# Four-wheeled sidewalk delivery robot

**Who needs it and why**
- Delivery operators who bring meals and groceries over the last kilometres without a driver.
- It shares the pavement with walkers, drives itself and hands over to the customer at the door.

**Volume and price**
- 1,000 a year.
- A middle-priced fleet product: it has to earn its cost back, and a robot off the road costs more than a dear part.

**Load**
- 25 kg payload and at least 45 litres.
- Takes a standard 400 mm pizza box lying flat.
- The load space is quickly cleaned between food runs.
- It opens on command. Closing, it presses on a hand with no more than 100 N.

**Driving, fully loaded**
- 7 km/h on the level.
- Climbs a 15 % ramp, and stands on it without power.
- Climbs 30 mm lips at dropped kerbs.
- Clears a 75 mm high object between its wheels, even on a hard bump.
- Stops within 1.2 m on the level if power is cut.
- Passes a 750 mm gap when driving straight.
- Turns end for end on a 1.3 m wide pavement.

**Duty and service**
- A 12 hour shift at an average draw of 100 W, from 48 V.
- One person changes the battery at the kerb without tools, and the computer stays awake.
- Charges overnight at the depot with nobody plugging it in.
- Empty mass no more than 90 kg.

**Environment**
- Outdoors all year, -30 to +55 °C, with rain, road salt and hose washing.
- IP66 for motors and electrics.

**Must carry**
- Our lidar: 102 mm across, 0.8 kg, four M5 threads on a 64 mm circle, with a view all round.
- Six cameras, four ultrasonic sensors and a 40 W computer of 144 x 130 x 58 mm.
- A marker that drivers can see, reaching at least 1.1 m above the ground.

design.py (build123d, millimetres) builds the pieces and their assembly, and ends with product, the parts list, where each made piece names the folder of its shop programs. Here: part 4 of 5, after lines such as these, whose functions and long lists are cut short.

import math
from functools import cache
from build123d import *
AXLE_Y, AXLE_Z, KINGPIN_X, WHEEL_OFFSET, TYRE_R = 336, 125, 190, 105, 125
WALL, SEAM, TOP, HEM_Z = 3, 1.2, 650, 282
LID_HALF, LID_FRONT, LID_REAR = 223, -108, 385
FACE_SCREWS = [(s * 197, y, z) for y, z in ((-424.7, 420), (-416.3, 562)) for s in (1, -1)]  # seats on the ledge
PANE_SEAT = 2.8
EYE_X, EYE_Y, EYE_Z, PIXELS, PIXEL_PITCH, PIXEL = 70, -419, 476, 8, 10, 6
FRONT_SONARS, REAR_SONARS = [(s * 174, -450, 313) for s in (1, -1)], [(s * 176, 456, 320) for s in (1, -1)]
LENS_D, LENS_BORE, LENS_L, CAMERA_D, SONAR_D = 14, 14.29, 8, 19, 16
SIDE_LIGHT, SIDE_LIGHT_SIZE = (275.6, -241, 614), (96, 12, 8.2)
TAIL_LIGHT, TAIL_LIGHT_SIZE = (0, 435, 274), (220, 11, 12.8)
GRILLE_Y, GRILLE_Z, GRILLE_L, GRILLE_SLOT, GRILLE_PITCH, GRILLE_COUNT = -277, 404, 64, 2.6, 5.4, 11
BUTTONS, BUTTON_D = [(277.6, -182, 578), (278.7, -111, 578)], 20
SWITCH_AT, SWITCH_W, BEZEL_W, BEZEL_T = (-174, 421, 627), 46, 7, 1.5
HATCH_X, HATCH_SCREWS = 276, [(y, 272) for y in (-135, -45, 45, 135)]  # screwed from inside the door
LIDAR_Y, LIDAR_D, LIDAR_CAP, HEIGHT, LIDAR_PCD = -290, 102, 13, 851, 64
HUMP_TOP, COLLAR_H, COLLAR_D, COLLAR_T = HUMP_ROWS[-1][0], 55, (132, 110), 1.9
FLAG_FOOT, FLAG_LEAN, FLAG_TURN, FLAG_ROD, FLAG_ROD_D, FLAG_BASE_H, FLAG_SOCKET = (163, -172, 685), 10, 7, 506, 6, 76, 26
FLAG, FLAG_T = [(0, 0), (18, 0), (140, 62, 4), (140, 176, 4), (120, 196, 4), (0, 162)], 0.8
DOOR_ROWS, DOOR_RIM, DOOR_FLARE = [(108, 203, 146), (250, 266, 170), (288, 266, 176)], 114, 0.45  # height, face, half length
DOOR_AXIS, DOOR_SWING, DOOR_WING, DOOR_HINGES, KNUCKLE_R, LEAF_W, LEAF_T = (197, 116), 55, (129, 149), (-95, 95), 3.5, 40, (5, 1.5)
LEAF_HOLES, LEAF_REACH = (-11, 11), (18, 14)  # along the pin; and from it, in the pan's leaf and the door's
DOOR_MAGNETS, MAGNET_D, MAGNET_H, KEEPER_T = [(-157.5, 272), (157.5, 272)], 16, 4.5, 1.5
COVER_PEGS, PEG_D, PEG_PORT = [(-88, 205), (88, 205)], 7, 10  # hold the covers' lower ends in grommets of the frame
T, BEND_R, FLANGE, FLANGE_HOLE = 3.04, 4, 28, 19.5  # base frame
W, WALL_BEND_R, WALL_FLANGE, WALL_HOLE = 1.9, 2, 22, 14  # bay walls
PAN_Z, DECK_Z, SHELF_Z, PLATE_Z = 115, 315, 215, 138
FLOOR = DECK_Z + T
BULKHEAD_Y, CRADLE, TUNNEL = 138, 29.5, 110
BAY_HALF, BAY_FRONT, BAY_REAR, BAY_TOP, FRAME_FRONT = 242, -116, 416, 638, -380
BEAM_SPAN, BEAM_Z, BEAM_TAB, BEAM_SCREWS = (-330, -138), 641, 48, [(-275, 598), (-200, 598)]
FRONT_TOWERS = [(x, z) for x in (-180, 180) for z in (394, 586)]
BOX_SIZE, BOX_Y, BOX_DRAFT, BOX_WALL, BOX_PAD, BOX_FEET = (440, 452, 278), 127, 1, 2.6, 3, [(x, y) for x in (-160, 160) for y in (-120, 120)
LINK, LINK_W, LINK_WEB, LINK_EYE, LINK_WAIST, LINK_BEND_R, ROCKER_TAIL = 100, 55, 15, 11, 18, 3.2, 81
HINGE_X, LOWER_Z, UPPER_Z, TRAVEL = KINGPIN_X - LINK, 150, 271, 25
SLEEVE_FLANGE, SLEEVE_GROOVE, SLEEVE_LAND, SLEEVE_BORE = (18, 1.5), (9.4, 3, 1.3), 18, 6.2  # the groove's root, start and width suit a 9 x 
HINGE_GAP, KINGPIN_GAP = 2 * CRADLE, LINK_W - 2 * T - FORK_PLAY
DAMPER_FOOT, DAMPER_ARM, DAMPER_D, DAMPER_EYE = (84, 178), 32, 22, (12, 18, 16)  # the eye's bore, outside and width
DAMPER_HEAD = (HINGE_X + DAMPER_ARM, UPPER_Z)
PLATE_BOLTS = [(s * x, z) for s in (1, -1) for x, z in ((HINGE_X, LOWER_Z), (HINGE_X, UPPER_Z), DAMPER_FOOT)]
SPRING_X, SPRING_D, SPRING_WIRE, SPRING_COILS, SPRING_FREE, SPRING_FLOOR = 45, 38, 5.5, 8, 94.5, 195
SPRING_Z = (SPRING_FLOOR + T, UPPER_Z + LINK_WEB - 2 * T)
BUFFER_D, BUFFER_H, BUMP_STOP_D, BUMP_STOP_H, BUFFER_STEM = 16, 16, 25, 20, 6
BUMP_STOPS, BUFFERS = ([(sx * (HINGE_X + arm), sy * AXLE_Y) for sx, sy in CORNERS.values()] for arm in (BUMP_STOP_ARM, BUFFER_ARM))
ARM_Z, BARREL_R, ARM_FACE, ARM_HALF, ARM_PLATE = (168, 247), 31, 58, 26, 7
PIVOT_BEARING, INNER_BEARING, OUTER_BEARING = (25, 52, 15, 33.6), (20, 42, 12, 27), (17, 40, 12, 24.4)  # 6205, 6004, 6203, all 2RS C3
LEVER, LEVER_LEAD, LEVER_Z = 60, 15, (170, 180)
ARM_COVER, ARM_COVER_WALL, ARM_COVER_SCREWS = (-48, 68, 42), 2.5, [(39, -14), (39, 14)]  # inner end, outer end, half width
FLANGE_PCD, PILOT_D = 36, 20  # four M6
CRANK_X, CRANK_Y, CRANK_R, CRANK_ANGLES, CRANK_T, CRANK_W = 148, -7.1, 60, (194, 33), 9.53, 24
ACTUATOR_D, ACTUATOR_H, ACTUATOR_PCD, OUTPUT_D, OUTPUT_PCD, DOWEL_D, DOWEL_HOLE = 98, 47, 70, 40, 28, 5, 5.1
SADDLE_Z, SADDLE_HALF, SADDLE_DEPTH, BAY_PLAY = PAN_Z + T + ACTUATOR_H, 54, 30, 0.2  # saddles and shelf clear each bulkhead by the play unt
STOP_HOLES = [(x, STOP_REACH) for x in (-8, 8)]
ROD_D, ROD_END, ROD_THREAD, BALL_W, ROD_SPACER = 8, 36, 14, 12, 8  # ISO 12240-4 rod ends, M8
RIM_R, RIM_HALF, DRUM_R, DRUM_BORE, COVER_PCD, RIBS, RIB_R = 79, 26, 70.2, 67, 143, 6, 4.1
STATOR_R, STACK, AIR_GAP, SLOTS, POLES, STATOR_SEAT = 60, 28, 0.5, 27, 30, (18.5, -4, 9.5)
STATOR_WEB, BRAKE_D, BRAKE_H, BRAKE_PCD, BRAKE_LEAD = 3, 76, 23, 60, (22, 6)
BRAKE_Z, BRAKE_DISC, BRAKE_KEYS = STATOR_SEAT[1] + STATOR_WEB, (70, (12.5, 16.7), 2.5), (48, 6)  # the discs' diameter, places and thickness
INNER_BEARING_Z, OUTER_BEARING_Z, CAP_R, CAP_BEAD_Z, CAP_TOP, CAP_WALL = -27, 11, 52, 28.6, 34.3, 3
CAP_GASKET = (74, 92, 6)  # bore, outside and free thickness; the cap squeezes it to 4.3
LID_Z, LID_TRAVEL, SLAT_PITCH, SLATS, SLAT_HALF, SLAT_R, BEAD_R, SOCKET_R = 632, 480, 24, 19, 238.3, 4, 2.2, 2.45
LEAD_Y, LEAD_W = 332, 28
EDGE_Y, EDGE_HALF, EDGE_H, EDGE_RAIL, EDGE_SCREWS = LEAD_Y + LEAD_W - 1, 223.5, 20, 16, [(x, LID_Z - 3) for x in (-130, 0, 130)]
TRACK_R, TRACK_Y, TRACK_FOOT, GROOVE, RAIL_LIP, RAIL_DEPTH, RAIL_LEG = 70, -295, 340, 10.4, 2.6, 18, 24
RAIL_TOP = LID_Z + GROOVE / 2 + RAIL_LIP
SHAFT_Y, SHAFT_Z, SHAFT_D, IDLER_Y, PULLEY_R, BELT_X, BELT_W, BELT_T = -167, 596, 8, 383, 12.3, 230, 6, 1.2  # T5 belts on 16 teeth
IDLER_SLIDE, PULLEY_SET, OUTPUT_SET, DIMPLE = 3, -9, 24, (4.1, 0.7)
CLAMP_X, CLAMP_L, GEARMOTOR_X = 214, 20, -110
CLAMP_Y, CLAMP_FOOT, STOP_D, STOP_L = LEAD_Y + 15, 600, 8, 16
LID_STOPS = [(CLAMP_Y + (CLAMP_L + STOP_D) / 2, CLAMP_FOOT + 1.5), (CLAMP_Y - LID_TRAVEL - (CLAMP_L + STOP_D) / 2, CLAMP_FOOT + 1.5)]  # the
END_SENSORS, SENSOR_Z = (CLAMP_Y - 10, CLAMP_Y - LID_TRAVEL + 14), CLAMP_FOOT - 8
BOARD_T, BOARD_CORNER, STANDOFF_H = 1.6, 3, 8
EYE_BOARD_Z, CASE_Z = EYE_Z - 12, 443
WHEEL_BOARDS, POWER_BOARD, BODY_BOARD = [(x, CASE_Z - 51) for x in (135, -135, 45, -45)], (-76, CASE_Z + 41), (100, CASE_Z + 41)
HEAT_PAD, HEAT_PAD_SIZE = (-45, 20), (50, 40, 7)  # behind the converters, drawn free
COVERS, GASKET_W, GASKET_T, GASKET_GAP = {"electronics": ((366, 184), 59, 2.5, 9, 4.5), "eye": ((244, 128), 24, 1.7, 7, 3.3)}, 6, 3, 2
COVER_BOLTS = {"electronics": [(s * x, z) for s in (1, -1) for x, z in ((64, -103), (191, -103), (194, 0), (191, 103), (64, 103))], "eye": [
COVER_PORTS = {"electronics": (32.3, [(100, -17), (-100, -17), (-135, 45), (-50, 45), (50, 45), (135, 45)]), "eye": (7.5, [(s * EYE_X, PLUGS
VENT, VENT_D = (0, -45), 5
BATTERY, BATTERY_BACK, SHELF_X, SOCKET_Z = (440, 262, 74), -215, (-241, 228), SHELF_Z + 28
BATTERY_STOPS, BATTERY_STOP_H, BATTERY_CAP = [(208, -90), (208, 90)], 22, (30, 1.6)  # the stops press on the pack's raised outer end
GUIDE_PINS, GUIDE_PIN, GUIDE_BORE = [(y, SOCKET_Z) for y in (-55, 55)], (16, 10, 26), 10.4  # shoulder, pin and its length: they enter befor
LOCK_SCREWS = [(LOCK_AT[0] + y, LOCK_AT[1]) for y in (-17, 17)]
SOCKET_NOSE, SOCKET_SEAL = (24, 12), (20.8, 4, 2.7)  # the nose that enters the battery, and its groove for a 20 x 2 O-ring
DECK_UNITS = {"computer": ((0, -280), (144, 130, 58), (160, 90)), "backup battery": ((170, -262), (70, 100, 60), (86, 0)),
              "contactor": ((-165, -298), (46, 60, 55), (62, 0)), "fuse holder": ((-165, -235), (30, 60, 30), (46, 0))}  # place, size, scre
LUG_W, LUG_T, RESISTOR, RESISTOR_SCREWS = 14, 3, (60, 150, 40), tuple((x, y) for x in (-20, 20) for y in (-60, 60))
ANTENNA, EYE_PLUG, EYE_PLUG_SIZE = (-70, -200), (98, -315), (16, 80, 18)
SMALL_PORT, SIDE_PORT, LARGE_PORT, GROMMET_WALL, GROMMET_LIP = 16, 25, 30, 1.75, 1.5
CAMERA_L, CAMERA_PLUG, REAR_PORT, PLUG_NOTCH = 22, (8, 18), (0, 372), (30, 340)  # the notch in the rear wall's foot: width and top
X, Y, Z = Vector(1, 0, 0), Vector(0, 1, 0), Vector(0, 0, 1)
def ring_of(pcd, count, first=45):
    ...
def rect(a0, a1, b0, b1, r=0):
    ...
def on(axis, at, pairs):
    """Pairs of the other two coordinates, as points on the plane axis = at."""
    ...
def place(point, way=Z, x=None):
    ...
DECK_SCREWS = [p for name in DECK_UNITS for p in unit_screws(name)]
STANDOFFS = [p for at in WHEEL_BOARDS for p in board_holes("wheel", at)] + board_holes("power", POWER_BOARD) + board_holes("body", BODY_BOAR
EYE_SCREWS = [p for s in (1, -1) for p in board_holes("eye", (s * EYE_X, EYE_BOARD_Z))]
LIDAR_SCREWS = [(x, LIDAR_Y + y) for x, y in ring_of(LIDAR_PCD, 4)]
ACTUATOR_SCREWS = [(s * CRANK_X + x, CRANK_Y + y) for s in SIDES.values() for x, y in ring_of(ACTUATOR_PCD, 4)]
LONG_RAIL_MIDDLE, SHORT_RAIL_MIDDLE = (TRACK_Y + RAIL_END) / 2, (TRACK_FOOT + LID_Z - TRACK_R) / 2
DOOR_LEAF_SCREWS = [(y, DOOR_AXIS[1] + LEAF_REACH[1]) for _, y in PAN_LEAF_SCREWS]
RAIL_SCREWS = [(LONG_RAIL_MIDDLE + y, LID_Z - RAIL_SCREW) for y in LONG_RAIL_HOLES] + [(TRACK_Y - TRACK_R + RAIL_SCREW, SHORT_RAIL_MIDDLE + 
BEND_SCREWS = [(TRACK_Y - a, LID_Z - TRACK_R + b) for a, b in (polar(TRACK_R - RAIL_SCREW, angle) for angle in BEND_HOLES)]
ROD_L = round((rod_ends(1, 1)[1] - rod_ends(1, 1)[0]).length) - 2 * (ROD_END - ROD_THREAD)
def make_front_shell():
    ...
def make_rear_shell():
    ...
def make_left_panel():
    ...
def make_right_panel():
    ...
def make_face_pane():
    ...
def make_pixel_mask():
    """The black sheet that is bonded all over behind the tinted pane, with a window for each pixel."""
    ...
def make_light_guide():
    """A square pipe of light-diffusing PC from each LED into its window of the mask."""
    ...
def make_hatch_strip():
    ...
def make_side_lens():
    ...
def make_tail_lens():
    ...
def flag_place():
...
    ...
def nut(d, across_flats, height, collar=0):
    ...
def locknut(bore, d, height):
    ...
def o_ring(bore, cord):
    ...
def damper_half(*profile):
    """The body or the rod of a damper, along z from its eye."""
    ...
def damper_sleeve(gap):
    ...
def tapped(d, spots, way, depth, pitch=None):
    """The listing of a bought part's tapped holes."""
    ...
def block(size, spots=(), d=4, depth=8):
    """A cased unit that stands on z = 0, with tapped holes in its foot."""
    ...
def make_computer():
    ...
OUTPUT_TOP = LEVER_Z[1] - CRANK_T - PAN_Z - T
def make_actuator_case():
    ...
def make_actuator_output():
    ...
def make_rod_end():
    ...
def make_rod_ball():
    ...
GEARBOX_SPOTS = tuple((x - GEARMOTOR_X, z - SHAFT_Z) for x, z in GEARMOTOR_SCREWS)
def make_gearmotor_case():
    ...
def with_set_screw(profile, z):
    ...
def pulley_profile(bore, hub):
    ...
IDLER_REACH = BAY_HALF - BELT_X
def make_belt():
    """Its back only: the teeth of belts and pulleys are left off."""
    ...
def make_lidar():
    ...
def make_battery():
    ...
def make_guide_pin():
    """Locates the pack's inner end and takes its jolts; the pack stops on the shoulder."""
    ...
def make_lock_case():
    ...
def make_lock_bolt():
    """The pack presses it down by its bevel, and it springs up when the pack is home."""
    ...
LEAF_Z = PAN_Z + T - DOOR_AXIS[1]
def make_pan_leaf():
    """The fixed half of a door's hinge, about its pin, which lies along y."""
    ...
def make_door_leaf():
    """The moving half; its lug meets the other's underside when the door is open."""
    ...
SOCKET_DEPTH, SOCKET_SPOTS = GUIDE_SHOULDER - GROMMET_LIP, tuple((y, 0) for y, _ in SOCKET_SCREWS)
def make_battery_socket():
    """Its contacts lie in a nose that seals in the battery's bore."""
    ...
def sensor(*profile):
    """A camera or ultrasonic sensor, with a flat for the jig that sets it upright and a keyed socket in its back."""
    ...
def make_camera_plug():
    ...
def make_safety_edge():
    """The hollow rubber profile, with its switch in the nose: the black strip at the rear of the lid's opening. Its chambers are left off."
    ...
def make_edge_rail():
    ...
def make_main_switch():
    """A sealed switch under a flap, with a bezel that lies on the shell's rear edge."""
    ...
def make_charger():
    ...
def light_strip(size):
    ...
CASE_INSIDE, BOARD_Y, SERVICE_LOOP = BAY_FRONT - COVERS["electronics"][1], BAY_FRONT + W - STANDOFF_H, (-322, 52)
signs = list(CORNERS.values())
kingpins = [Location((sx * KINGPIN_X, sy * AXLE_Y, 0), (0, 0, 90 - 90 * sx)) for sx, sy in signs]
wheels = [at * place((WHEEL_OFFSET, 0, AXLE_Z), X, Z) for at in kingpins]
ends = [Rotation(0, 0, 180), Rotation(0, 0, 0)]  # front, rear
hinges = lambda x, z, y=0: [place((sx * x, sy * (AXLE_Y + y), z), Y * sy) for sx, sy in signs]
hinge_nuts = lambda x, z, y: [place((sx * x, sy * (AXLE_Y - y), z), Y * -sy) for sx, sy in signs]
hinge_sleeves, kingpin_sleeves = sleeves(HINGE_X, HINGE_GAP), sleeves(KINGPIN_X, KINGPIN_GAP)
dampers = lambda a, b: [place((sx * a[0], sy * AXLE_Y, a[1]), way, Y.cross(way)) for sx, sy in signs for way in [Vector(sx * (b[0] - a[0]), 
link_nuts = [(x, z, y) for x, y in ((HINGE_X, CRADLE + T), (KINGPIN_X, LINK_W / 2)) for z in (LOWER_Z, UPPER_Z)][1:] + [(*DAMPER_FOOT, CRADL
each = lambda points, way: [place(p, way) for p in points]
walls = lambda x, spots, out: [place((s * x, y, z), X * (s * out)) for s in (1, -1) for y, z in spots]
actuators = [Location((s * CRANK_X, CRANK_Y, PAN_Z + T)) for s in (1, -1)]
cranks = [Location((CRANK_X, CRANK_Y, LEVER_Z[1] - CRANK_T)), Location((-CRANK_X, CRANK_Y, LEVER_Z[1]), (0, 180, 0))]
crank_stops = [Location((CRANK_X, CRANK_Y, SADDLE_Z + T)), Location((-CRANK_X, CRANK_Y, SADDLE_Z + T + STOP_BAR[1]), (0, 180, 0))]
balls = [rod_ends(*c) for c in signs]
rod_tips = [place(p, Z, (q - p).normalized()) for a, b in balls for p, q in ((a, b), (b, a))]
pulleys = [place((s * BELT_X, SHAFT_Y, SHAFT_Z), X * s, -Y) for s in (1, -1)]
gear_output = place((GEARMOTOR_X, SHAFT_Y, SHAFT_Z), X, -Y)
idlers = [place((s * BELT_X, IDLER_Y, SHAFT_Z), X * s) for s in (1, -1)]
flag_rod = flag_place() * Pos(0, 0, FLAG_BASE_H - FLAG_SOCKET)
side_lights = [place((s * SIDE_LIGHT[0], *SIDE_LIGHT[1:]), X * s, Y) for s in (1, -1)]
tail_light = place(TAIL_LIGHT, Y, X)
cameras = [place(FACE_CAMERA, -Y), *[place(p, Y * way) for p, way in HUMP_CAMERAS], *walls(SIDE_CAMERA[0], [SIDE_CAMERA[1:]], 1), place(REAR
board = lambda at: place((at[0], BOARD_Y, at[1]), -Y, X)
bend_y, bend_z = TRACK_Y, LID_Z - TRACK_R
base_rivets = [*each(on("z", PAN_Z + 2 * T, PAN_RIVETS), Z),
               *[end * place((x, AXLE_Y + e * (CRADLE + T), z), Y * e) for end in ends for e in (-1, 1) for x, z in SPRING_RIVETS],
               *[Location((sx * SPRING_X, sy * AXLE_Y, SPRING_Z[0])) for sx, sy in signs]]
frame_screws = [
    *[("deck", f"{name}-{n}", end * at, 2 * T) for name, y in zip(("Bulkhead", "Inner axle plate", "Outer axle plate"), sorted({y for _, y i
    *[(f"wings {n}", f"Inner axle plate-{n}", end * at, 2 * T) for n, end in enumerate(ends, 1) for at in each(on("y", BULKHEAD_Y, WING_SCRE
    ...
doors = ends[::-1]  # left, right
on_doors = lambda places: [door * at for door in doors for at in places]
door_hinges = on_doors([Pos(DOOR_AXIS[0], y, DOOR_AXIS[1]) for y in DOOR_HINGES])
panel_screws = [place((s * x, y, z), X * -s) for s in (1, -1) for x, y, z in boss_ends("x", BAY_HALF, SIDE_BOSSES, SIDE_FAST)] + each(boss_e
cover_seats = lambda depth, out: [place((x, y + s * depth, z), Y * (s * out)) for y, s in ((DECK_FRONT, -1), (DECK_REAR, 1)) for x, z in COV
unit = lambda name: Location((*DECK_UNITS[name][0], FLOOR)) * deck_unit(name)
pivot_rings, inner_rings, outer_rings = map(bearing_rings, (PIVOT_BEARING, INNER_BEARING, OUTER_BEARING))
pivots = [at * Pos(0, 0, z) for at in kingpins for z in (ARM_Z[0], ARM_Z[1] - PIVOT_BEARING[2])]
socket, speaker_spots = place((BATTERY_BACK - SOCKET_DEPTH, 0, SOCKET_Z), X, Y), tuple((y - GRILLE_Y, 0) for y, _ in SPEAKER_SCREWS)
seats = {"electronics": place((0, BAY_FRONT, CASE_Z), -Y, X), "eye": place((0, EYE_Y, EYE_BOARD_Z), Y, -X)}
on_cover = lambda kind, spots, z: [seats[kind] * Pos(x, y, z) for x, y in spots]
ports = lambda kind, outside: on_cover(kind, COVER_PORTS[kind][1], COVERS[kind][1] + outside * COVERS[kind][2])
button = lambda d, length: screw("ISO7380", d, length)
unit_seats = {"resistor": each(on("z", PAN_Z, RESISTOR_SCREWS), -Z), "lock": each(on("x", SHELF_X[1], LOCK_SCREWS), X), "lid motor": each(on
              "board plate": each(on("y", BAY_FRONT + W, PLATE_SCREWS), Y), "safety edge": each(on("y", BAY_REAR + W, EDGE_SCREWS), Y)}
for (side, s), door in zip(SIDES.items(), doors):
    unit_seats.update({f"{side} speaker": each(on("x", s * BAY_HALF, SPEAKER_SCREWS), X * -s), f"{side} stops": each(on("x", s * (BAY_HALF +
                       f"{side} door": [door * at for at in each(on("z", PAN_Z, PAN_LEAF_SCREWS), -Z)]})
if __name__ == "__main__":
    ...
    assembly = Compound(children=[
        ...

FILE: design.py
        *[place((sx * HINGE_X, sy * AXLE_Y, LOWER_Z), Z, X * sx) * make_lower_link() for sx, sy in signs],  # Lower link
        *[place((sx * HINGE_X, sy * AXLE_Y, UPPER_Z), -Z, X * sx) * make_rocker() for sx, sy in signs],  # Rocker
        *[at * make_hinge_bush() for z in (LOWER_Z, UPPER_Z) for at in hinges(HINGE_X, z)],  # Hinge bush
        *[at * make_kingpin_bush() for z in (LOWER_Z, UPPER_Z) for at in hinges(KINGPIN_X, z)],  # Kingpin bush
        *[place((sx * KINGPIN_X, sy * AXLE_Y, z), Y * (sy * e), X) * make_kingpin_spacer() for sx, sy in signs for e in (1, -1) for z in (LOWER_Z, UPPER_Z)],  # Kingpin spacer

        *[at * make_hinge_sleeve() for at in hinge_sleeves],  # Hinge sleeve
        *[at * make_kingpin_sleeve() for at in kingpin_sleeves],  # Kingpin sleeve
        *[at * Pos(0, 0, SLEEVE_GROOVE[1] + SLEEVE_GROOVE[2] / 2) * o_ring(9, 1) for at in hinge_sleeves + kingpin_sleeves],  # Pivot O-ring
        *[at * screw("ISO4762", 6, 80) for at in hinges(*PLATE_BOLTS[0], CRADLE + T)],  # Lower hinge screw, thread lock
        *[at * screw("ISO4762", 6, 75) for x, z in PLATE_BOLTS[1:3] for at in hinges(x, z, CRADLE + T)],  # Hinge screw
        *[at * screw("ISO4762", 6, 65) for z in (LOWER_Z, UPPER_Z) for at in hinges(KINGPIN_X, z, LINK_W / 2)],  # Kingpin screw
        *[at * screw("ISO4762", 6, 65) for at in hinges(*DAMPER_HEAD, LINK_W / 2)],  # Damper screw
        *[at * nut(6, 10, 5.2, 1.8) for spot in link_nuts for at in hinge_nuts(*spot)],  # Link nut
        *[at * damper_half((0, 7), (6, 7), (DAMPER_D / 2, 13), (DAMPER_D / 2, 70), (4.03, 70), (4.03, 20), (0, 20)) for at in dampers(DAMPER_FOOT, DAMPER_HEAD)],  # Damper body
        *[at * damper_half(*rect(0, 4, 7, 66)) for at in dampers(DAMPER_HEAD, DAMPER_FOOT)],  # Damper rod
        *[at * damper_sleeve(HINGE_GAP) for at in hinges(*DAMPER_FOOT)],  # Damper foot sleeve
        *[at * damper_sleeve(KINGPIN_GAP) for at in hinges(*DAMPER_HEAD)],  # Damper head sleeve
        *[Location((sx * SPRING_X, sy * AXLE_Y, SPRING_Z[0])) * make_suspension_spring() for sx, sy in signs],  # Suspension spring
        *[place((sx * SPRING_X, sy * AXLE_Y, z - way * T), Z * way) * make_spring_seat() for z, way in zip(SPRING_Z, (1, -1)) for sx, sy in signs],  # Spring seat
        *[at * buffer(BUFFER_H) for at in each(on("z", DECK_Z, BUFFERS), Z)],  # Rubber buffer
        *[at * buffer(BUMP_STOP_H, BUMP_STOP_D) for at in each(on("z", DECK_Z, BUMP_STOPS), Z)],  # Bump stop
        *[Location((x, y, DECK_Z)) * buffer(BATTERY_STOP_H) for x, y in BATTERY_STOPS],  # Battery stop
        *[at * make_kingpin() for at in kingpins],  # Kingpin
        *[at * place((0, 0, ARM_Z[0]), -Z) * locknut(25, 38, 7) for at in kingpins],  # Kingpin locknut
        *[at * pivot_rings[0] for at in pivots],  # Pivot bearing inner ring
        *[at * pivot_rings[1] for at in pivots],  # Pivot bearing outer ring
        *[at * Pos(0, 0, ARM_Z[0] + PIVOT_BEARING[2]) * make_bearing_spacer() for at in kingpins],  # Bearing spacer
        *[at * make_swing_arm() for at in kingpins],  # Swing arm
        *[at * make_arm_cover() for at in kingpins],  # Arm cover
        *[at * Pos(x, y, ARM_Z[1] + ARM_COVER_WALL) * button(4, 8) for at in kingpins for x, y in ARM_COVER_SCREWS],  # Arm cover screw, nylon patch

        *[at * make_wheel_axle() for at in wheels],  # Wheel axle
        *[at * place((x, y, AXLE_FOOT - ARM_PLATE + 0.5), -Z) * screw("ISO4762", 6, 16) for at in wheels for x, y in ring_of(FLANGE_PCD, 4)],  # Axle screw, thread lock
        *[at * Pos(0, 0, AXLE_FOOT - 5) * revolved((3, -2.5), (7, -2.5), (7, 0), (CABLE_BORE / 2 + 0.35, 0), (CABLE_BORE / 2 + 0.35, 9), (3.6, 10), (3, 10)) for at in wheels],  # Axle grommet
        *[at * make_stator() for at in wheels],  # Hub motor stator
        *[at * make_wheel_brake() for at in wheels],  # Wheel brake
        *[at * Pos(0, 0, z) * make_brake_disc() for at in wheels for z in BRAKE_DISC[1]],  # Wheel brake disc
        *[at * place((x, y, STATOR_SEAT[1]), -Z) * button(4, 8) for at in wheels for x, y in ring_of(BRAKE_PCD, 3, 60)],  # Brake screw, thread lock
        *[at * tube(17.1, 24, OUTER_BEARING_Z - STATOR_SEAT[2], STATOR_SEAT[2]) for at in wheels],  # Bearing support washer
        *[at * make_magnet_ring() for at in wheels],  # Hub motor rotor
        *[at * make_motor_drum() for at in wheels],  # Motor drum
        *[at * make_motor_cover() for at in wheels],  # Motor cover
        *[at * place((x, y, -RIM_HALF - 3), -Z) * button(4, 12) for at in wheels for x, y in RIB_SPOTS],  # Motor cover screw, thread lock
        *[at * Pos(0, 0, INNER_BEARING_Z) * inner_rings[0] for at in wheels],  # Cover bearing inner ring
        *[at * Pos(0, 0, INNER_BEARING_Z) * inner_rings[1] for at in wheels],  # Cover bearing outer ring
        *[at * Pos(0, 0, OUTER_BEARING_Z) * outer_rings[0] for at in wheels],  # Drum bearing inner ring
        *[at * Pos(0, 0, OUTER_BEARING_Z) * outer_rings[1] for at in wheels],  # Drum bearing outer ring
        *[at * revolved((12.5, -30.5), (14, -34), (21, -34), (21, -27), (18, -27), (18, -32), (14.5, -29)) for at in wheels],  # Axle seal
        *[at * Pos(0, 0, O_RING[2]) * o_ring(130, O_RING[1]) for at in wheels],  # Cover O-ring
        *[at * Pos(0, 0, AXLE_THREAD[0]) * locknut(17, 28, 5) for at in wheels],  # Axle locknut
        *[at * make_tyre() for at in wheels],  # Tyre
        *[at * make_hub_cap() for at in wheels],  # Hub cap
        *[at * Pos(0, 0, CAP_TOP - CAP_WALL - CAP_GASKET[2]) * make_cap_gasket() for at in wheels],  # Cap gasket

        *[at * make_actuator_case() for at in actuators],  # Steering motor
        *[at * make_actuator_output() for at in actuators],  # Steering motor output
        *[at * button(5, 12) for at in each(on("z", PAN_Z, ACTUATOR_SCREWS), -Z)],  # Steering motor screw, thread lock
        *[Location((s * CRANK_X, 0, 0)) * make_steering_saddle() for s in (1, -1)],  # Steering saddle
        *[at * screw("ISO10642", 4, 10) for at in each(on("z", SADDLE_Z + T, ACTUATOR_SCREWS), Z)],  # Saddle screw, thread lock
        *[at * make_steering_stop() for at in crank_stops],  # Steering stop
        *[place((s * CRANK_X + x, CRANK_Y + y, SADDLE_Z), -Z) * button(5, 10) for s in (1, -1) for x, y in STOP_HOLES],  # Steering stop screw, thread lock
        *[at * make_steering_crank() for at in cranks],  # Steering crank
        *[at * button(5, 16) for at in [Location((s * CRANK_X + x, CRANK_Y + y, LEVER_Z[1])) for s in (1, -1) for x, y in ring_of(OUTPUT_PCD, 4)]],  # Crank screw, thread lock
        *[place((a + b) / 2, b - a) * Pos(0, 0, -ROD_L / 2) * make_steering_rod() for a, b in balls],  # Steering rod
        *[at * make_rod_end() for at in rod_tips],  # Rod end
        *[at * make_rod_ball() for at in rod_tips],  # Rod end ball
        *[at * place((ROD_END, 0, 0), X, Y) * nut(8, 13, 4) for at in rod_tips],  # Jam nut
        *[at * tube(8.2, 12, ROD_SPACER, -BALL_W / 2 - ROD_SPACER) for at in rod_tips],  # Rod end spacer
        *[at * Pos(0, 0, BALL_W / 2) * button(8, 30) for at in rod_tips],  # Rod end screw, thread lock

        Location((0, LEAD_Y, LID_Z)) * make_lead_bar(),  # Lead bar-1
        *[Location((0, LEAD_Y - k * SLAT_PITCH, LID_Z)) * make_slat() for k in range(SLATS)],  # Slat
        *[Location((0, LEAD_Y - k * SLAT_PITCH, LID_Z)) * make_slat_seal() for k in range(SLATS)],  # Slat seal
        *[place((s * BAY_HALF, LONG_RAIL_MIDDLE, LID_Z), Z, X * -s) * make_long_guide() for s in (1, -1)],  # Long guide
        *[place((s * BAY_HALF, TRACK_Y - TRACK_R, SHORT_RAIL_MIDDLE), -Y, X * -s) * make_short_guide() for s in (1, -1)],  # Short guide
        *[place((s * BAY_HALF, bend_y, bend_z), X * -s, -Y if s > 0 else Z) * make_guide_bend() for s in (1, -1)],  # Guide bend
        *[at * screw("TAPPING", 3.5, 9.5) for at in walls(BAY_HALF - WALL, RAIL_SCREWS + BEND_SCREWS, -1)],  # Guide screw
        *[Location((s * (BAY_HALF - RAIL_DEPTH + RIM_SEAL_W / 2), LID_FRONT + RIM_SEAL_L / 2, RAIL_TOP), (0, 0, 90)) * make_rim_seal() for s in (1, -1)],  # Rim seal
        Location() * make_safety_edge(),  # Safety edge-1
        Location() * make_edge_rail(),  # Safety edge rail-1
        *[at * tube(4, STOP_D, STOP_L) for at in walls(BAY_HALF, LID_STOPS, -1)],  # Lid stop
        *[Location((s * CLAMP_X, CLAMP_Y, 0), (0, 0, 90 - 90 * s)) * make_belt_clamp() for s in (1, -1)],  # Belt clamp
        *[at * screw("ISO10642", 3, 16) for at in each(on("z", LID_Z + SLAT_R, CLAMP_SCREWS), Z)],  # Clamp screw, thread lock
        place((0, SHAFT_Y, SHAFT_Z), X, -Y) * make_lid_shaft(),  # Lid shaft-1
        *[at * revolved((4.03, -1), (7.5, -1), (7.5, 0), (5.02, 0), (5.02, 4.5), (4.03, 4.5)) for at in walls(BAY_HALF, [(SHAFT_Y, SHAFT_Z)], 1)],  # Shaft bush
        Location((GEARMOTOR_X, SHAFT_Y, SHAFT_Z)) * make_gearmotor_case(),  # Lid motor-1
        gear_output * with_set_screw(((4.02, -19), (8, -19), (8, 19.2), (9, 19.2), (9, 29), (4.02, 29)), OUTPUT_SET),  # Lid motor output-1
        *[at * with_set_screw(pulley_profile(SHAFT_D + 0.04, 9), PULLEY_SET) for at in pulleys],  # Belt pulley
        *[at * place((SHAFT_D / 2 + 5, 0, z), X) * revolved((0, -6), (1.55, -6), (2, -5.52), (2, 0), (0, 0)) for at, z in ((pulleys[0], PULLEY_SET), (pulleys[1], PULLEY_SET), (gear_output, OUTPUT_SET))],  # Set screw, thread lock
        *[at * revolved(*pulley_profile(10.1, 0)) for at in idlers],  # Idler pulley
        *[at * revolved((0, -4.5), (5, -4.5), (5, 4.7), (6.5, 4.7), (6.5, IDLER_REACH), (2.5, IDLER_REACH), (2.5, 2), (0, 2)) for at in idlers],  # Idler stud
        *[at * button(5, 10) for at in walls(BAY_HALF + W, [(IDLER_Y, SHAFT_Z)], 1)],  # Idler screw, thread lock
        *[Location((s * BELT_X, SHAFT_Y, SHAFT_Z)) * make_belt() for s in (1, -1)],  # Lid belt
        *[place((BAY_HALF, y, SENSOR_Z), -X, Y) * block((24, 12, 16)) for y in END_SENSORS],  # Lid end sensor
        Location((0, BOX_Y, FLOOR + BOX_PAD)) * make_cargo_box(),  # Cargo box-1
        place((-DIVIDER_T / 2, BOX_Y, FLOOR + BOX_PAD + BOX_WALL), X, Y) * make_divider(),  # Divider-1

        Location() * make_front_shell(),  # Front shell-1
        Location() * make_rear_shell(),  # Rear shell-1
        Location() * make_left_panel(),  # Left panel-1
        Location() * make_right_panel(),  # Right panel-1
        Location() * make_roof_hump(),  # Roof hump-1
        Location() * make_face_pane(),  # Face pane-1
        Location() * make_pixel_mask(),  # Pixel mask-1
        Location() * make_light_guide(),  # Light guide-1
        *[door * make_hatch_strip() for door in doors],  # Hatch strip
        *[door * make_side_door() for door in doors],  # Side door
        *[at * make_pan_leaf() for at in door_hinges],  # Door hinge
        *[at * make_door_leaf() for at in door_hinges],  # Door hinge leaf
        *[at * screw("TAPPING", 3.5, 9.5) for at in on_doors(each(on("x", DOOR_ROWS[-1][1] - WALL, HATCH_SCREWS) + on("x", DOOR_AXIS[0] + KNUCKLE_R - LEAF_T[1], DOOR_LEAF_SCREWS), -X))],  # Door screw
        *[at * revolved((0, -8), (2, -8), (2, 0), (MAGNET_D / 2, 0), (MAGNET_D / 2, MAGNET_H), (0, MAGNET_H)) for at in on_doors(each(on("x", DOOR_TAB_X, DOOR_MAGNETS), X))],  # Door magnet
        *[at * tube(0, MAGNET_D, KEEPER_T, MAGNET_H) for at in on_doors(each(on("x", DOOR_TAB_X, DOOR_MAGNETS), X))],  # Magnet keeper
        ends[0] * make_nose_cover(),  # Nose cover-1
        Location() * make_tail_cover(),  # Tail cover-1
        *[at * make_panel_screw() for at in panel_screws],  # Panel screw
        *[at * button(5, 10) for at in each(on("y", FRAME_FRONT - WALL, FRONT_TOWERS), -Y) + walls(BAY_HALF + 2 * W, BEAM_SCREWS, 1)],  # Shell screw, nylon patch
        *[at * button(4, 10) for at in cover_seats(WALL, 1) + on_cover("electronics", COVER_BOLTS["electronics"], GASKET_GAP + COVERS["electronics"][2])],  # Cover screw, nylon patch
        *[place((x, y - PANE_SEAT, z), -Y) * screw("TAPPING", 2.9, 9.5) for x, y, z in FACE_SCREWS],  # Face screw
        *[at * make_side_lens() for at in side_lights],  # Side lens
        tail_light * make_tail_lens(),  # Tail lens-1
        *[at * Pos(0, 0, -SIDE_LIGHT_SIZE[2]) * light_strip(SIDE_LIGHT_SIZE) for at in side_lights],  # Side light
        tail_light * Pos(0, 0, -TAIL_LIGHT_SIZE[2]) * light_strip(TAIL_LIGHT_SIZE),  # Tail light-1
        *[place(p, X) * revolved((0, -14), (BUTTON_D / 2, -14), (BUTTON_D / 2, 0), (8, 0), (6, -0.8), (0, -1)) for p in BUTTONS],  # Touch button
        Location(SWITCH_AT) * make_main_switch(),  # Main switch-1
        Location((0, LIDAR_Y, HUMP_TOP)) * make_lidar_collar(),  # Lidar collar-1
        *[Location(p) * make_lidar_spacer() for p in on("z", HUMP_TOP - WALL, LIDAR_SCREWS)],  # Lidar spacer
        Location((0, LIDAR_Y, HUMP_TOP + COLLAR_H)) * make_lidar(),  # Lidar-1
        Location((0, LIDAR_Y, HEIGHT - LIDAR_CAP)) * revolved((0, 0), (LIDAR_D / 2 + 0.5, 0), (LIDAR_D / 2 + 0.5, LIDAR_CAP - 2, 1.5), (20, LIDAR_CAP), (0, LIDAR_CAP)),  # Lidar cap-1
        *[at * screw("ISO4762", 5, 70) for at in each(on("z", HUMP_TOP - WALL - W, LIDAR_SCREWS), -Z)],  # Lidar screw, nylon patch
        Location() * make_flag_bracket(),  # Flag bracket-1
        flag_place() * make_flag_base(),  # Flag base-1
        flag_seat(T) * place((0, 0, 0), -Z) * screw("ISO4762", 5, 12),  # Flag screw, thread lock-1
        flag_rod * tube(0, FLAG_ROD_D, FLAG_ROD),  # Flag rod-1
        *[flag_rod * Pos(0, 0, FLAG_ROD - drop) * make_flag_clip() for drop in (12, FLAG[-1][1])],  # Flag clip
        flag_rod * place((-FLAG_T / 2, 5.4, FLAG_ROD - FLAG[-1][1]), X, Y) * make_flag(),  # Flag-1

        *[at * sensor((0, -CAMERA_L), (CAMERA_D / 2, -CAMERA_L), (CAMERA_D / 2, -LENS_L), (LENS_D / 2 - 0.05, -LENS_L), (LENS_D / 2 - 0.05, -0.5), (5, -0.5), (3, 0), (0, 0.3)) for at in cameras],  # Camera
        *[at * make_camera_plug() for at in cameras],  # Camera plug
        *[at * sensor((0, -20), (10, -20), (10, -WALL), (SONAR_D / 2, -WALL), (SONAR_D / 2, 0.3), (0, 0.3)) for at in each(FRONT_SONARS, -Y) + each(REAR_SONARS, Y)],  # Ultrasonic sensor
        *[place((s * EYE_X, EYE_Y + BOARD_T, EYE_BOARD_Z), -Y, X) * make_eye_board() for s in (1, -1)],  # Eye board
        *[at * screw("TAPPING", 2.9, 9.5) for at in each(on("y", EYE_Y + BOARD_T, EYE_SCREWS), Y) + on_cover("eye", COVER_BOLTS["eye"], GASKET_GAP + COVERS["eye"][2])],  # Eye screw
        seats["eye"] * make_eye_cover(),  # Eye cover-1
        seats["eye"] * Pos(0, 0, GASKET_GAP - GASKET_T) * make_eye_gasket(),  # Eye gasket-1
        *[at * Rotation(180, 0, 0) * grommet(COVER_PORTS["eye"][0], COVERS["eye"][2]) for at in ports("eye", True)],  # Eye grommet
        *[Location((s * EYE_PLUG[0], EYE_PLUG[1], FLOOR)) * block(EYE_PLUG_SIZE) for s in (1, -1)],  # Eye connector
        *[board(at) * make_wheel_controller() for at in WHEEL_BOARDS],  # Wheel controller
        board(POWER_BOARD) * make_power_board(),  # Power board-1
        place((POWER_BOARD[0] + HEAT_PAD[0], BAY_FRONT, POWER_BOARD[1] + HEAT_PAD[1]), -Y, X) * block(HEAT_PAD_SIZE),  # Thermal pad-1
        board(BODY_BOARD) * make_body_controller(),  # Body controller-1
        *[at * revolved((0, 0), (2.1, 0), (2.1, STANDOFF_H), (1.5, STANDOFF_H), (1.5, 2), (0, 2)) for at in each(on("y", BAY_FRONT + W, STANDOFFS), -Y)],  # Standoff
        *[at * button(3, 6) for at in each(on("y", BOARD_Y - BOARD_T, STANDOFFS), -Y)],  # Board screw, nylon patch
        seats["electronics"] * make_electronics_cover(),  # Electronics cover-1
        seats["electronics"] * Pos(0, 0, GASKET_GAP - GASKET_T) * make_electronics_gasket(),  # Electronics gasket-1
        *[at * connector(32) for at in ports("electronics", False)],  # Harness connector
        *[at * nut(32, *CONNECTOR[32][2:]) for at in ports("electronics", True)],  # Harness connector nut

        *[seats[kind] * Pos(*VENT, depth + wall) * tube(0, 12.7, 0.3) for kind, (_, depth, wall, _, _) in COVERS.items()],  # Vent
        Location((*DECK_UNITS["computer"][0], FLOOR)) * make_computer(),  # Computer-1
        unit("backup battery"),  # Backup battery-1
        unit("contactor"),  # Contactor-1
        unit("fuse holder"),  # Main fuse-1
        Location((BATTERY_BACK, 0, SHELF_Z + T)) * make_battery(),  # Battery-1
        socket * make_battery_socket(),  # Battery socket-1
        socket * Pos(0, 0, SOCKET_DEPTH + SOCKET_SEAL[1] + SOCKET_SEAL[2] / 2) * o_ring(20, 2),  # Socket O-ring-1
        *[at * revolved((0, -12), (2, -12), (2, -6), (3.25, -6), (3.25, 0), (6.5, 0), (6.5, 2.5), (0, 2.5)) for at in each(on("x", BATTERY_BACK - SOCKET_DEPTH - 6, SOCKET_SCREWS), -X)],  # Socket screw, nylon patch
        *[at * make_guide_pin() for at in each(on("x", SHELF_X[0] + T, GUIDE_PINS), X)],  # Guide pin
        *[at * button(5, 12) for at in each(on("x", SHELF_X[0], GUIDE_PINS), -X)],  # Guide pin screw, thread lock
        Location() * make_lock_case(),  # Pack lock-1
        Location() * make_lock_bolt(),  # Pack lock bolt-1
        Location((0, 0, PAN_Z + T)) * block(RESISTOR, RESISTOR_SCREWS),  # Braking resistor-1
        *[at * button(4, 10) for at in each(on("z", FLOOR + LUG_T, DECK_SCREWS), Z)],  # Deck screw, nylon patch
        *[place((s * (BAY_HALF + W), GRILLE_Y, GRILLE_Z), X * s, Y) * block((64, 56, 24), speaker_spots) for s in (1, -1)],  # Speaker
        *[at * button(4, 8) for places in unit_seats.values() for at in places],  # Unit screw, nylon patch
        charger_place(WALL + 0.1) * make_charger(),  # Charging receiver-1
        Location((*ANTENNA, BEAM_Z + W)) * block((70, 40, 12)),  # Antenna-1
    ])

    # ---- Pieces
    def copies(name, *numbers):
        return [f"{name}-{n}" for n in numbers]

    def batch(name, k, count, after=0):
        """The k-th batch of count copies, counted after the first few."""
        return copies(name, *range(after + k * count + 1, after + (k + 1) * count + 1))

    def screws_of(unit):
        units = [name for name, places in unit_seats.items() for _ in places]
        return copies("Unit screw, nylon patch", *[n for n, name in enumerate(units, 1) if name == unit])

    def made(name, material, finish, **more):
        return {name: {"folder": name.lower().replace(" ", "_"), "material": material, "finish": finish, **more}}

    def bought(names, what, finish="black plastic", material="ABS", **more):
        return {name: {"bought": what, "finish": finish, "material": material, **more} for name in names.split(" + ")}

    def stock(names, what, **more):
        return {name: {"bought": what, **more} for name in names.split(" + ")}

    def foot_threads(spots):
        return tapped(4, on("z", 0, spots), Z, 8)

    def shank(d, pitch, start, end):
        return [{"male": True, "d": d, "pitch": pitch, "from": [0, 0, start], "to": [0, 0, end]}]

    SHEET, WHITE, DARK, BLACK = "aluminium 5052-H32", "#f2f3f5 plastic", "#33383a plastic", "#1b1c1e plastic"
    STEEL, ALLOY, RUBBER = dict(finish="zinc steel", material="steel C45"), dict(finish="aluminium", material="aluminium 6061-T6"), dict(finish="black rubber", material="rubber NBR")
    HUB_MOTOR = "frameless brushless outer-rotor hub motor 48 V 250 W, 27 slots, 30 poles, with Hall sensor encoder"
    ACTUATOR = "brushless servo actuator 48 V 200 W with 50:1 planetary gearbox, absolute encoder and CAN driver, IP67"
    GEARMOTOR = "brushless worm gear motor 48 V 50 W 50:1 with encoder, current-limiting CAN driver, 8k2 safety edge input and hollow output, IP66"
    BRAKE = "flat twin-disc spring-applied brake 10 N m, 48 V, 20 W to lift and 2 W to hold, with an economiser that works down to 9 V"
    EDGE = "safety edge switch 20 x 41 on an aluminium rail, 8k2, trips at 25 N after 4 mm, 20 mm overtravel, IP67"
    HINGE, LOCK = "friction hinge 40 mm, 0.4 N m, with a stop at 55 degrees", "weatherproof keyed slam lock with a sprung bevelled bolt"
    CAMERA = "sealed colour camera 12 V 1 W, IP67, with coaxial socket and latching plug"
    DAMPER = "sealed hydraulic damper, 100 mm between its bushed eyes, 22 mm stroke, 3.7 N s/mm, with mounting sleeves"
    ROD_END_UNIT, IDLER, LIDAR = "rod end ISO 12240-4 M8, female", "idler pulley T5 16 teeth with ball bearing", "lidar 360 degrees 60 m 12 V 10 W"
    pieces = {}
    for entry in [
        *[made(name, SHEET, "black paint") for name in ("Belly pan", "Bulkhead", "Inner axle plate", "Outer axle plate", "Spring bridge", "Steering saddle", "Battery shelf", "Deck")],
        *[made(name, SHEET, "aluminium") for name in ("Left wall", "Right wall", "Front wall", "Board plate", "Rear wall", "Lidar beam", "Lidar bridge")],
        *[made(name, "mild steel S235", "black paint") for name in ("Lower link", "Rocker")],
        *[made(name, "phosphor bronze", "bronze") for name in ("Hinge bush", "Kingpin bush")], *[made(name, "stainless steel 303", "stainless steel") for name in ("Hinge sleeve", "Kingpin sleeve")],
        *[made(name, "aluminium A380", "black paint") for name in ("Swing arm", "Motor drum", "Motor cover")],
        *[made(name, "PA6", BLACK) for name in ("Spring seat", "Hub cap", "Flag clip")],
        *[made(name, "ASA", WHITE) for name in ("Front shell", "Rear shell", "Left panel", "Right panel", "Roof hump", "Hatch strip")],
        *[made(name, "ASA", DARK) for name in ("Side door", "Nose cover", "Tail cover")],
        *[made(name, "aluminium 6063-T6", "black anodised aluminium") for name in ("Long guide", "Short guide")], made("Guide bend", "acetal (POM)", BLACK),
        *[made(name, "PC-ABS V0", BLACK) for name in ("Electronics cover", "Eye cover")],
        *[made(name, "foam", "black rubber") for name in ("Electronics gasket", "Eye gasket", "Cap gasket", "Rim seal")], made("Slat seal", "foam", "#8a8d99 rubber"),  # closed-cell EPDM, self-adhesive
        made("Light guide", "PC", "#fff3c4 clear"), made("Flag bracket", "mild steel S235", "zinc steel"), made("Cradle strut", "aluminium 6061-T6", "aluminium"), made("Guide pin", "stainless steel 303", "stainless steel"),
        *[made(name, "FR4", "green") for name in ("Wheel controller", "Power board", "Body controller")],
        made("Eye board", "FR4", "black"), made("Suspension spring", "spring steel", "black paint"), made("Arm cover", "PA6-GF30", BLACK), made("Tyre", "rubber NR", "#26272a rubber"),
        made("Kingpin", "alloy steel 42CrMo4", "black zinc flake"), made("Wheel axle", "alloy steel 42CrMo4", "zinc steel"), made("Steering crank", "mild steel S235", "zinc steel"),
        made("Bearing spacer", "mild steel S235", "zinc steel"), made("Steering rod", "stainless steel 304", "stainless steel"), made("Lid shaft", "stainless steel 304", "stainless steel"),
        made("Kingpin spacer", "PA6-GF30", BLACK), made("Steering stop", "aluminium 6061-T6", "aluminium"),
        made("Slat", "aluminium 6063-T6", "#9c9fae paint"), made("Lead bar", "aluminium 6063-T6", "#9c9fae paint"), made("Belt clamp", "aluminium 6063-T6", "aluminium"),
        made("Cargo box", "PP", "#8d9094 plastic"), made("Divider", "PP", "#8d9094 plastic"), made("Face pane", "PC", "#101010 clear"), made("Pixel mask", "ABS", "#0c0c0d plastic"),
        made("Side lens", "PC", "#f08cb4 plastic"), made("Tail lens", "PC", "#d8485c plastic"), made("Lidar collar", "aluminium 3003-H14", "#9fa6a3 paint"),
        made("Lidar spacer", "aluminium 6061-T6", "aluminium"), made("Flag base", "aluminium 6061-T6", "#f2f3f5 paint"), made("Flag", "PET", "#d0202e plastic", flexible=True),
        stock("Base rivet", f"RIVET 4x{2 * T:g}"), stock("Foot rivet", f"RIVET 4x{T + W:g}"), stock("Wall rivet", f"RIVET 4x{2 * W:g}"), stock("Clinch nut M4", "CLINCH M4"), stock("Clinch nut M5 + Frame nut", "CLINCH M5"),
        stock("Link nut", "ISO7040 M6"), stock("Jam nut", "ISO4035 M8"), stock("Set screw, thread lock", "ISO4026 M4x6"), stock("Cover O-ring", "ORING 130x2"),
        stock("Pivot bearing inner ring + Pivot bearing outer ring", "BEARING 6205"), stock("Cover bearing inner ring + Cover bearing outer ring", "BEARING 6004"),
        stock("Drum bearing inner ring + Drum bearing outer ring", "BEARING 6203"),
        stock("Board screw, nylon patch", "ISO7380 M3x6"), stock("Unit screw, nylon patch + Brake screw, thread lock", "ISO7380 M4x8"), stock("Cover screw, nylon patch + Deck screw, nylon patch", "ISO7380 M4x10"),
        stock("Arm cover screw, nylon patch", "ISO7380 M4x8", finish="black zinc flake"), stock("Motor cover screw, thread lock", "ISO7380 M4x12", finish="black zinc flake"),
        stock("Idler screw, thread lock + Frame screw, thread lock + Shell screw, nylon patch", "ISO7380 M5x10"), stock("Steering motor screw, thread lock + Guide pin screw, thread lock", "ISO7380 M5x12"), stock("Crank screw, thread lock", "ISO7380 M5x16"), stock("Rod end screw, thread lock", "ISO7380 M8x30"),
        stock("Axle screw, thread lock", "ISO4762 M6x16"), stock("Lidar screw, nylon patch", "ISO4762 M5x70"), stock("Clamp screw, thread lock", "ISO10642 M3x16"),
        stock("Eye screw", "TAPPING 2.9x9.5"), stock("Guide screw + Door screw", "TAPPING 3.5x9.5"), stock("Face screw", "TAPPING 2.9x9.5", finish="black zinc flake"),
        stock("Hinge screw", "ISO4762 M6x75", finish="zinc steel"), stock("Kingpin screw + Damper screw", "ISO4762 M6x65", finish="zinc steel"), stock("Pivot O-ring", "ORING 9x1"), stock("Socket O-ring", "ORING 20x2"),
        stock("Saddle screw, thread lock", "ISO10642 M4x10", finish="zinc steel"), stock("Flag screw, thread lock", "ISO4762 M5x12", finish="zinc steel"), stock("Steering stop screw, thread lock", "ISO7380 M5x10", finish="zinc steel"),
        stock("Lower hinge screw, thread lock", "ISO4762 M6x80", finish="zinc steel"), stock("Strut screw, thread lock", "ISO7380 M6x16", finish="black zinc flake"),
        bought("Panel screw", "thread-forming screw for plastics 4.2 x 16 with a captive 16 mm washer", **STEEL, threads=shank(4.2, -1.89, 0, -15)),
        bought("Socket screw, nylon patch", "grommet shoulder screw M4, shoulder 6.5 x 6", **STEEL, threads=shank(4, 0.7, -6, -12)),
        bought("Lid stop", "round threaded spacer M4, 8 x 16", **STEEL, threads=tapped(4, [(0, 0, 0)], Z, STOP_L)),
        bought("Door hinge", HINGE, "black paint", "zinc", threads=tapped(4, [(-LEAF_REACH[0], y, LEAF_Z) for y in LEAF_HOLES], Z, LEAF_T[0])), bought("Door hinge leaf", HINGE, "black paint", "stainless steel 304"),
        bought("Door magnet", "neodymium pot magnet 16 mm with an M4 stud, 75 N", **STEEL, threads=shank(4, 0.7, 0, -8)), bought("Magnet keeper", "self-adhesive steel disc 16 x 1.5 for a magnet", **STEEL),
        bought("Pack lock", LOCK, "zinc steel", "zinc", grams=90, threads=tapped(4, on("x", SHELF_X[1] - T, LOCK_SCREWS), -X, 8)), bought("Pack lock bolt", LOCK, **STEEL),
        bought("Bearing support washer", "support washer DIN 988 S 17 x 24 x 1.5", "steel", "spring steel"),
        bought("Wheel brake", BRAKE, **STEEL, grams=450, threads=tapped(4, on("z", BRAKE_Z, ring_of(BRAKE_PCD, 3, 60)), Z, 7)), bought("Wheel brake disc", BRAKE, material="phenolic laminate", grams=11),
        bought("Damper body", DAMPER, "black paint", "aluminium 6061-T6", grams=80), bought("Damper rod", DAMPER, **STEEL), bought("Damper foot sleeve + Damper head sleeve", DAMPER, **ALLOY),
        bought("Kingpin locknut", "self-locking bearing nut KM5, M25 x 1.5", **STEEL, threads=tapped(25, [(0, 0, 0)], Z, 7, 1.5)),
        bought("Axle locknut", "self-locking bearing nut KM3, M17 x 1", **STEEL, threads=tapped(17, [(0, 0, 0)], Z, 5, 1)),
        *[bought(f"{name} grommet", f"grommet for a {hole} mm hole in a {panel:.0f} mm panel", "black rubber", "rubber EPDM")
          for name, hole, panel in (("Small", SMALL_PORT, T), ("Large", LARGE_PORT, T), ("Wall", SIDE_PORT, W), ("Door", PEG_PORT, WALL), ("Roof", LARGE_PORT, WALL + W))],
        bought("Eye grommet", "sealing grommet for a 4 mm cable in a 7.5 mm hole, IP67", "black rubber", "rubber EPDM"),
        bought("Eye connector", "in-line M12 plug and socket, 5 poles, 4 A, IP67, in a self-adhesive clip", material="PA6-GF30", grams=30),
        # the standoffs' flush heads and the undercuts that lock them in the sheet are left off
        bought("Standoff", "blind self-clinching standoff M3 x 8", **STEEL, threads=tapped(3, [(0, 0, STANDOFF_H)], -Z, 6)), bought("Vent", "self-adhesive membrane vent 12.7 mm on polyester backing, IP67", "white plastic", "PET"),
        *[entry for name, d, pitch, poles, grams in (("Harness", 32, 1.5, "up to 26 poles, 40 A", 45), ("Wheel", 16, 1.5, "10 poles, 15 A", 15)) for entry in (
            bought(f"{name} connector", f"sealed panel connector M{d} with flange seal and plug, {poles}, IP67", material="PA6-GF30", grams=grams,
                   threads=shank(d, pitch, CONNECTOR[d][3] + 4, 0)),
            bought(f"{name} connector nut", f"panel nut M{d} x {pitch}", material="PA6-GF30", threads=tapped(d, [(0, 0, 0)], Z, CONNECTOR[d][3], pitch)))],
        bought("Rubber buffer", "push-in rubber buffer 16 x 16", **RUBBER), bought("Battery stop", "push-in rubber buffer 16 x 22", **RUBBER), bought("Bump stop", "push-in rubber buffer 25 x 20", **RUBBER),
        bought("Axle grommet", "sealing grommet for a 6 mm cable in an 8 mm bore", **RUBBER), bought("Axle seal", "radial shaft seal 25 x 42 x 7 NBR", **RUBBER),
        bought("Hub motor stator", HUB_MOTOR, "copper", "electrical steel M400-50A", grams=1500), bought("Hub motor rotor", HUB_MOTOR, **STEEL, grams=520),
        bought("Steering motor", ACTUATOR, "black paint", "aluminium 6061-T6", grams=1000, threads=tapped(5, on("z", 0, ring_of(ACTUATOR_PCD, 4)), Z, 10) + tapped(4, on("z", ACTUATOR_H, ring_of(ACTUATOR_PCD, 4)), -Z, 9)),
        bought("Steering motor output", ACTUATOR, **STEEL, grams=120, threads=tapped(5, on("z", OUTPUT_TOP, ring_of(OUTPUT_PCD, 4)), -Z, 11)),
        bought("Rod end", ROD_END_UNIT, **STEEL, threads=tapped(8, [(ROD_END, 0, 0)], -X, 17)), bought("Rod end ball", ROD_END_UNIT, **STEEL), bought("Rod end spacer", "spacer sleeve 8.2 x 12 x 8", **STEEL),
        bought("Shaft bush", "flanged polymer plain bearing 8 x 10 x 5.5", material="acetal (POM)"),
        bought("Lid motor", GEARMOTOR, **ALLOY, grams=550, threads=tapped(4, on("y", BAY_FRONT - W - SHAFT_Y, GEARBOX_SPOTS), -Y, 9)),
        bought("Lid motor output", GEARMOTOR, **STEEL, grams=50, threads=tapped(4, [(SHAFT_D / 2, 0, OUTPUT_SET)], X, 5)),
        bought("Belt pulley", "toothed pulley T5 16 teeth, 8 mm bore", **ALLOY, threads=tapped(4, [(SHAFT_D / 2, 0, PULLEY_SET)], X, 5)),
        bought("Idler pulley", IDLER, **ALLOY), bought("Idler stud", IDLER, **STEEL, threads=tapped(5, [(0, 0, IDLER_REACH)], -Z, 10)),
        bought("Lid belt", "toothed belt T5, 6 mm wide, 1180 mm", "black rubber", "rubber CR"), bought("Lid end sensor", "all-metal inductive proximity switch 12 V, NPN open collector, 4 mm range, IP67", grams=12),
        bought("Side light", "potted LED strip 12 V 1 W, 80 mm, IP67, with plug", "white plastic", grams=4), bought("Tail light", "potted LED strip 12 V 2 W, 204 mm, IP67, with plug", "white plastic", grams=8),
        bought("Touch button", "sealed touch button 20 mm, 12 V, NPN open collector, with plug", WHITE, grams=8), bought("Main switch", "sealed service switch under a flap, four poles, run / stop / off / push with spring return, 60 V 2 A, with plug", WHITE, grams=25),
        bought("Safety edge", EDGE, "black rubber", "rubber EPDM", grams=140), bought("Safety edge rail", EDGE, **ALLOY, grams=110, threads=tapped(4, on("y", BAY_REAR, EDGE_SCREWS), -Y, 9)),
        bought("Lidar", LIDAR, "#0e0e10 plastic", "PC", grams=700, threads=tapped(5, on("z", 0, ring_of(LIDAR_PCD, 4)), Z, 13)), bought("Lidar cap", LIDAR, **ALLOY, grams=100),
        bought("Flag rod", "glass fibre rod 6 mm", material="PA6-GF30", grams=28), bought("Camera", CAMERA, grams=15), bought("Camera plug", CAMERA, grams=3),
        bought("Ultrasonic sensor", "ultrasonic parking sensor 12 V 0.3 W, addressable LIN 2.2 node, IP67, with socket", grams=14),
        bought("Computer", "fanless embedded GPU computer 9 to 36 V, 40 W, with LTE, GNSS, IMU and 12 V sensor ports, IP67", "black paint", "aluminium 6061-T6", grams=1500),
        bought("Backup battery", "cased backup lithium-ion battery 3S 11.1 V 3 Ah with protection and thermistor, IP67", grams=400),
        bought("Contactor", "sealed DC contactor 48 V 60 A with precharge, 12 V coil", grams=220),
        bought("Main fuse", "sealed fuse holder with 40 A 58 V fuse", grams=50),
        bought("Battery", "swappable lithium-ion battery 48 V 40 Ah with protection, thermistor and heater, IP67", "dark grey paint", "aluminium 6063-T6", grams=11000),
        bought("Battery socket", "potted blind-mate battery socket 48 V 60 A, IP67 when mated", grams=60, threads=foot_threads(SOCKET_SPOTS)),
        bought("Braking resistor", "potted aluminium-housed braking resistor 2.7 ohm 200 W, tenfold for 5 s, with thermal cut-out and sealed leads, IP66", **ALLOY, grams=560, threads=foot_threads(RESISTOR_SCREWS)),
        bought("Thermal pad", "self-adhesive thermal gap pad 50 x 40 x 7, 3 W/mK", "grey rubber", "silicone", grams=40),
        bought("Speaker", "sealed box speaker 8 ohm 3 W", grams=70, threads=foot_threads(speaker_spots)),
        bought("Charging receiver", "potted wireless charging receiver 48 V 300 W", grams=450), bought("Antenna", "self-adhesive LTE and GNSS antenna", grams=40),
    ]:
        pieces.update(entry)

    # ---- Bodies, joints and steps, corner by corner
    def step(names, way, travel=40, **more):
        return {"put": [names] if isinstance(names, str) else names, "from": list(way), "travel": travel, **more}

    def group(name, first, *steps):
        return {"group": name, "steps": [{"put": [first]}, *steps]}

    def screwed(joint, travel=40):
        """The step that drives the frame screws of a joint."""
        seats = {n: at for n, (name, _, at, _) in enumerate(frame_screws, 1) if name == joint}
        return step(copies("Frame screw, thread lock", *seats), seats[min(seats)].z_axis.direction, travel)

    def nutted(piece):
        """The steps that press a piece's frame nuts in."""
        return [step(f"Frame nut-{n}", -at.z_axis.direction, 15) for n, (_, host, at, _) in enumerate(frame_screws, 1) if host == piece]

    bodies, joints, joins, loops, stops, springs, drives = {"frame": ["Belly pan-1"]}, [], [], [], [], [], []
    corner_groups, corner_steps, rod_steps, rocker_steps = [], [], [], []
    ROCKER_RIVETS = len(base_rivets)
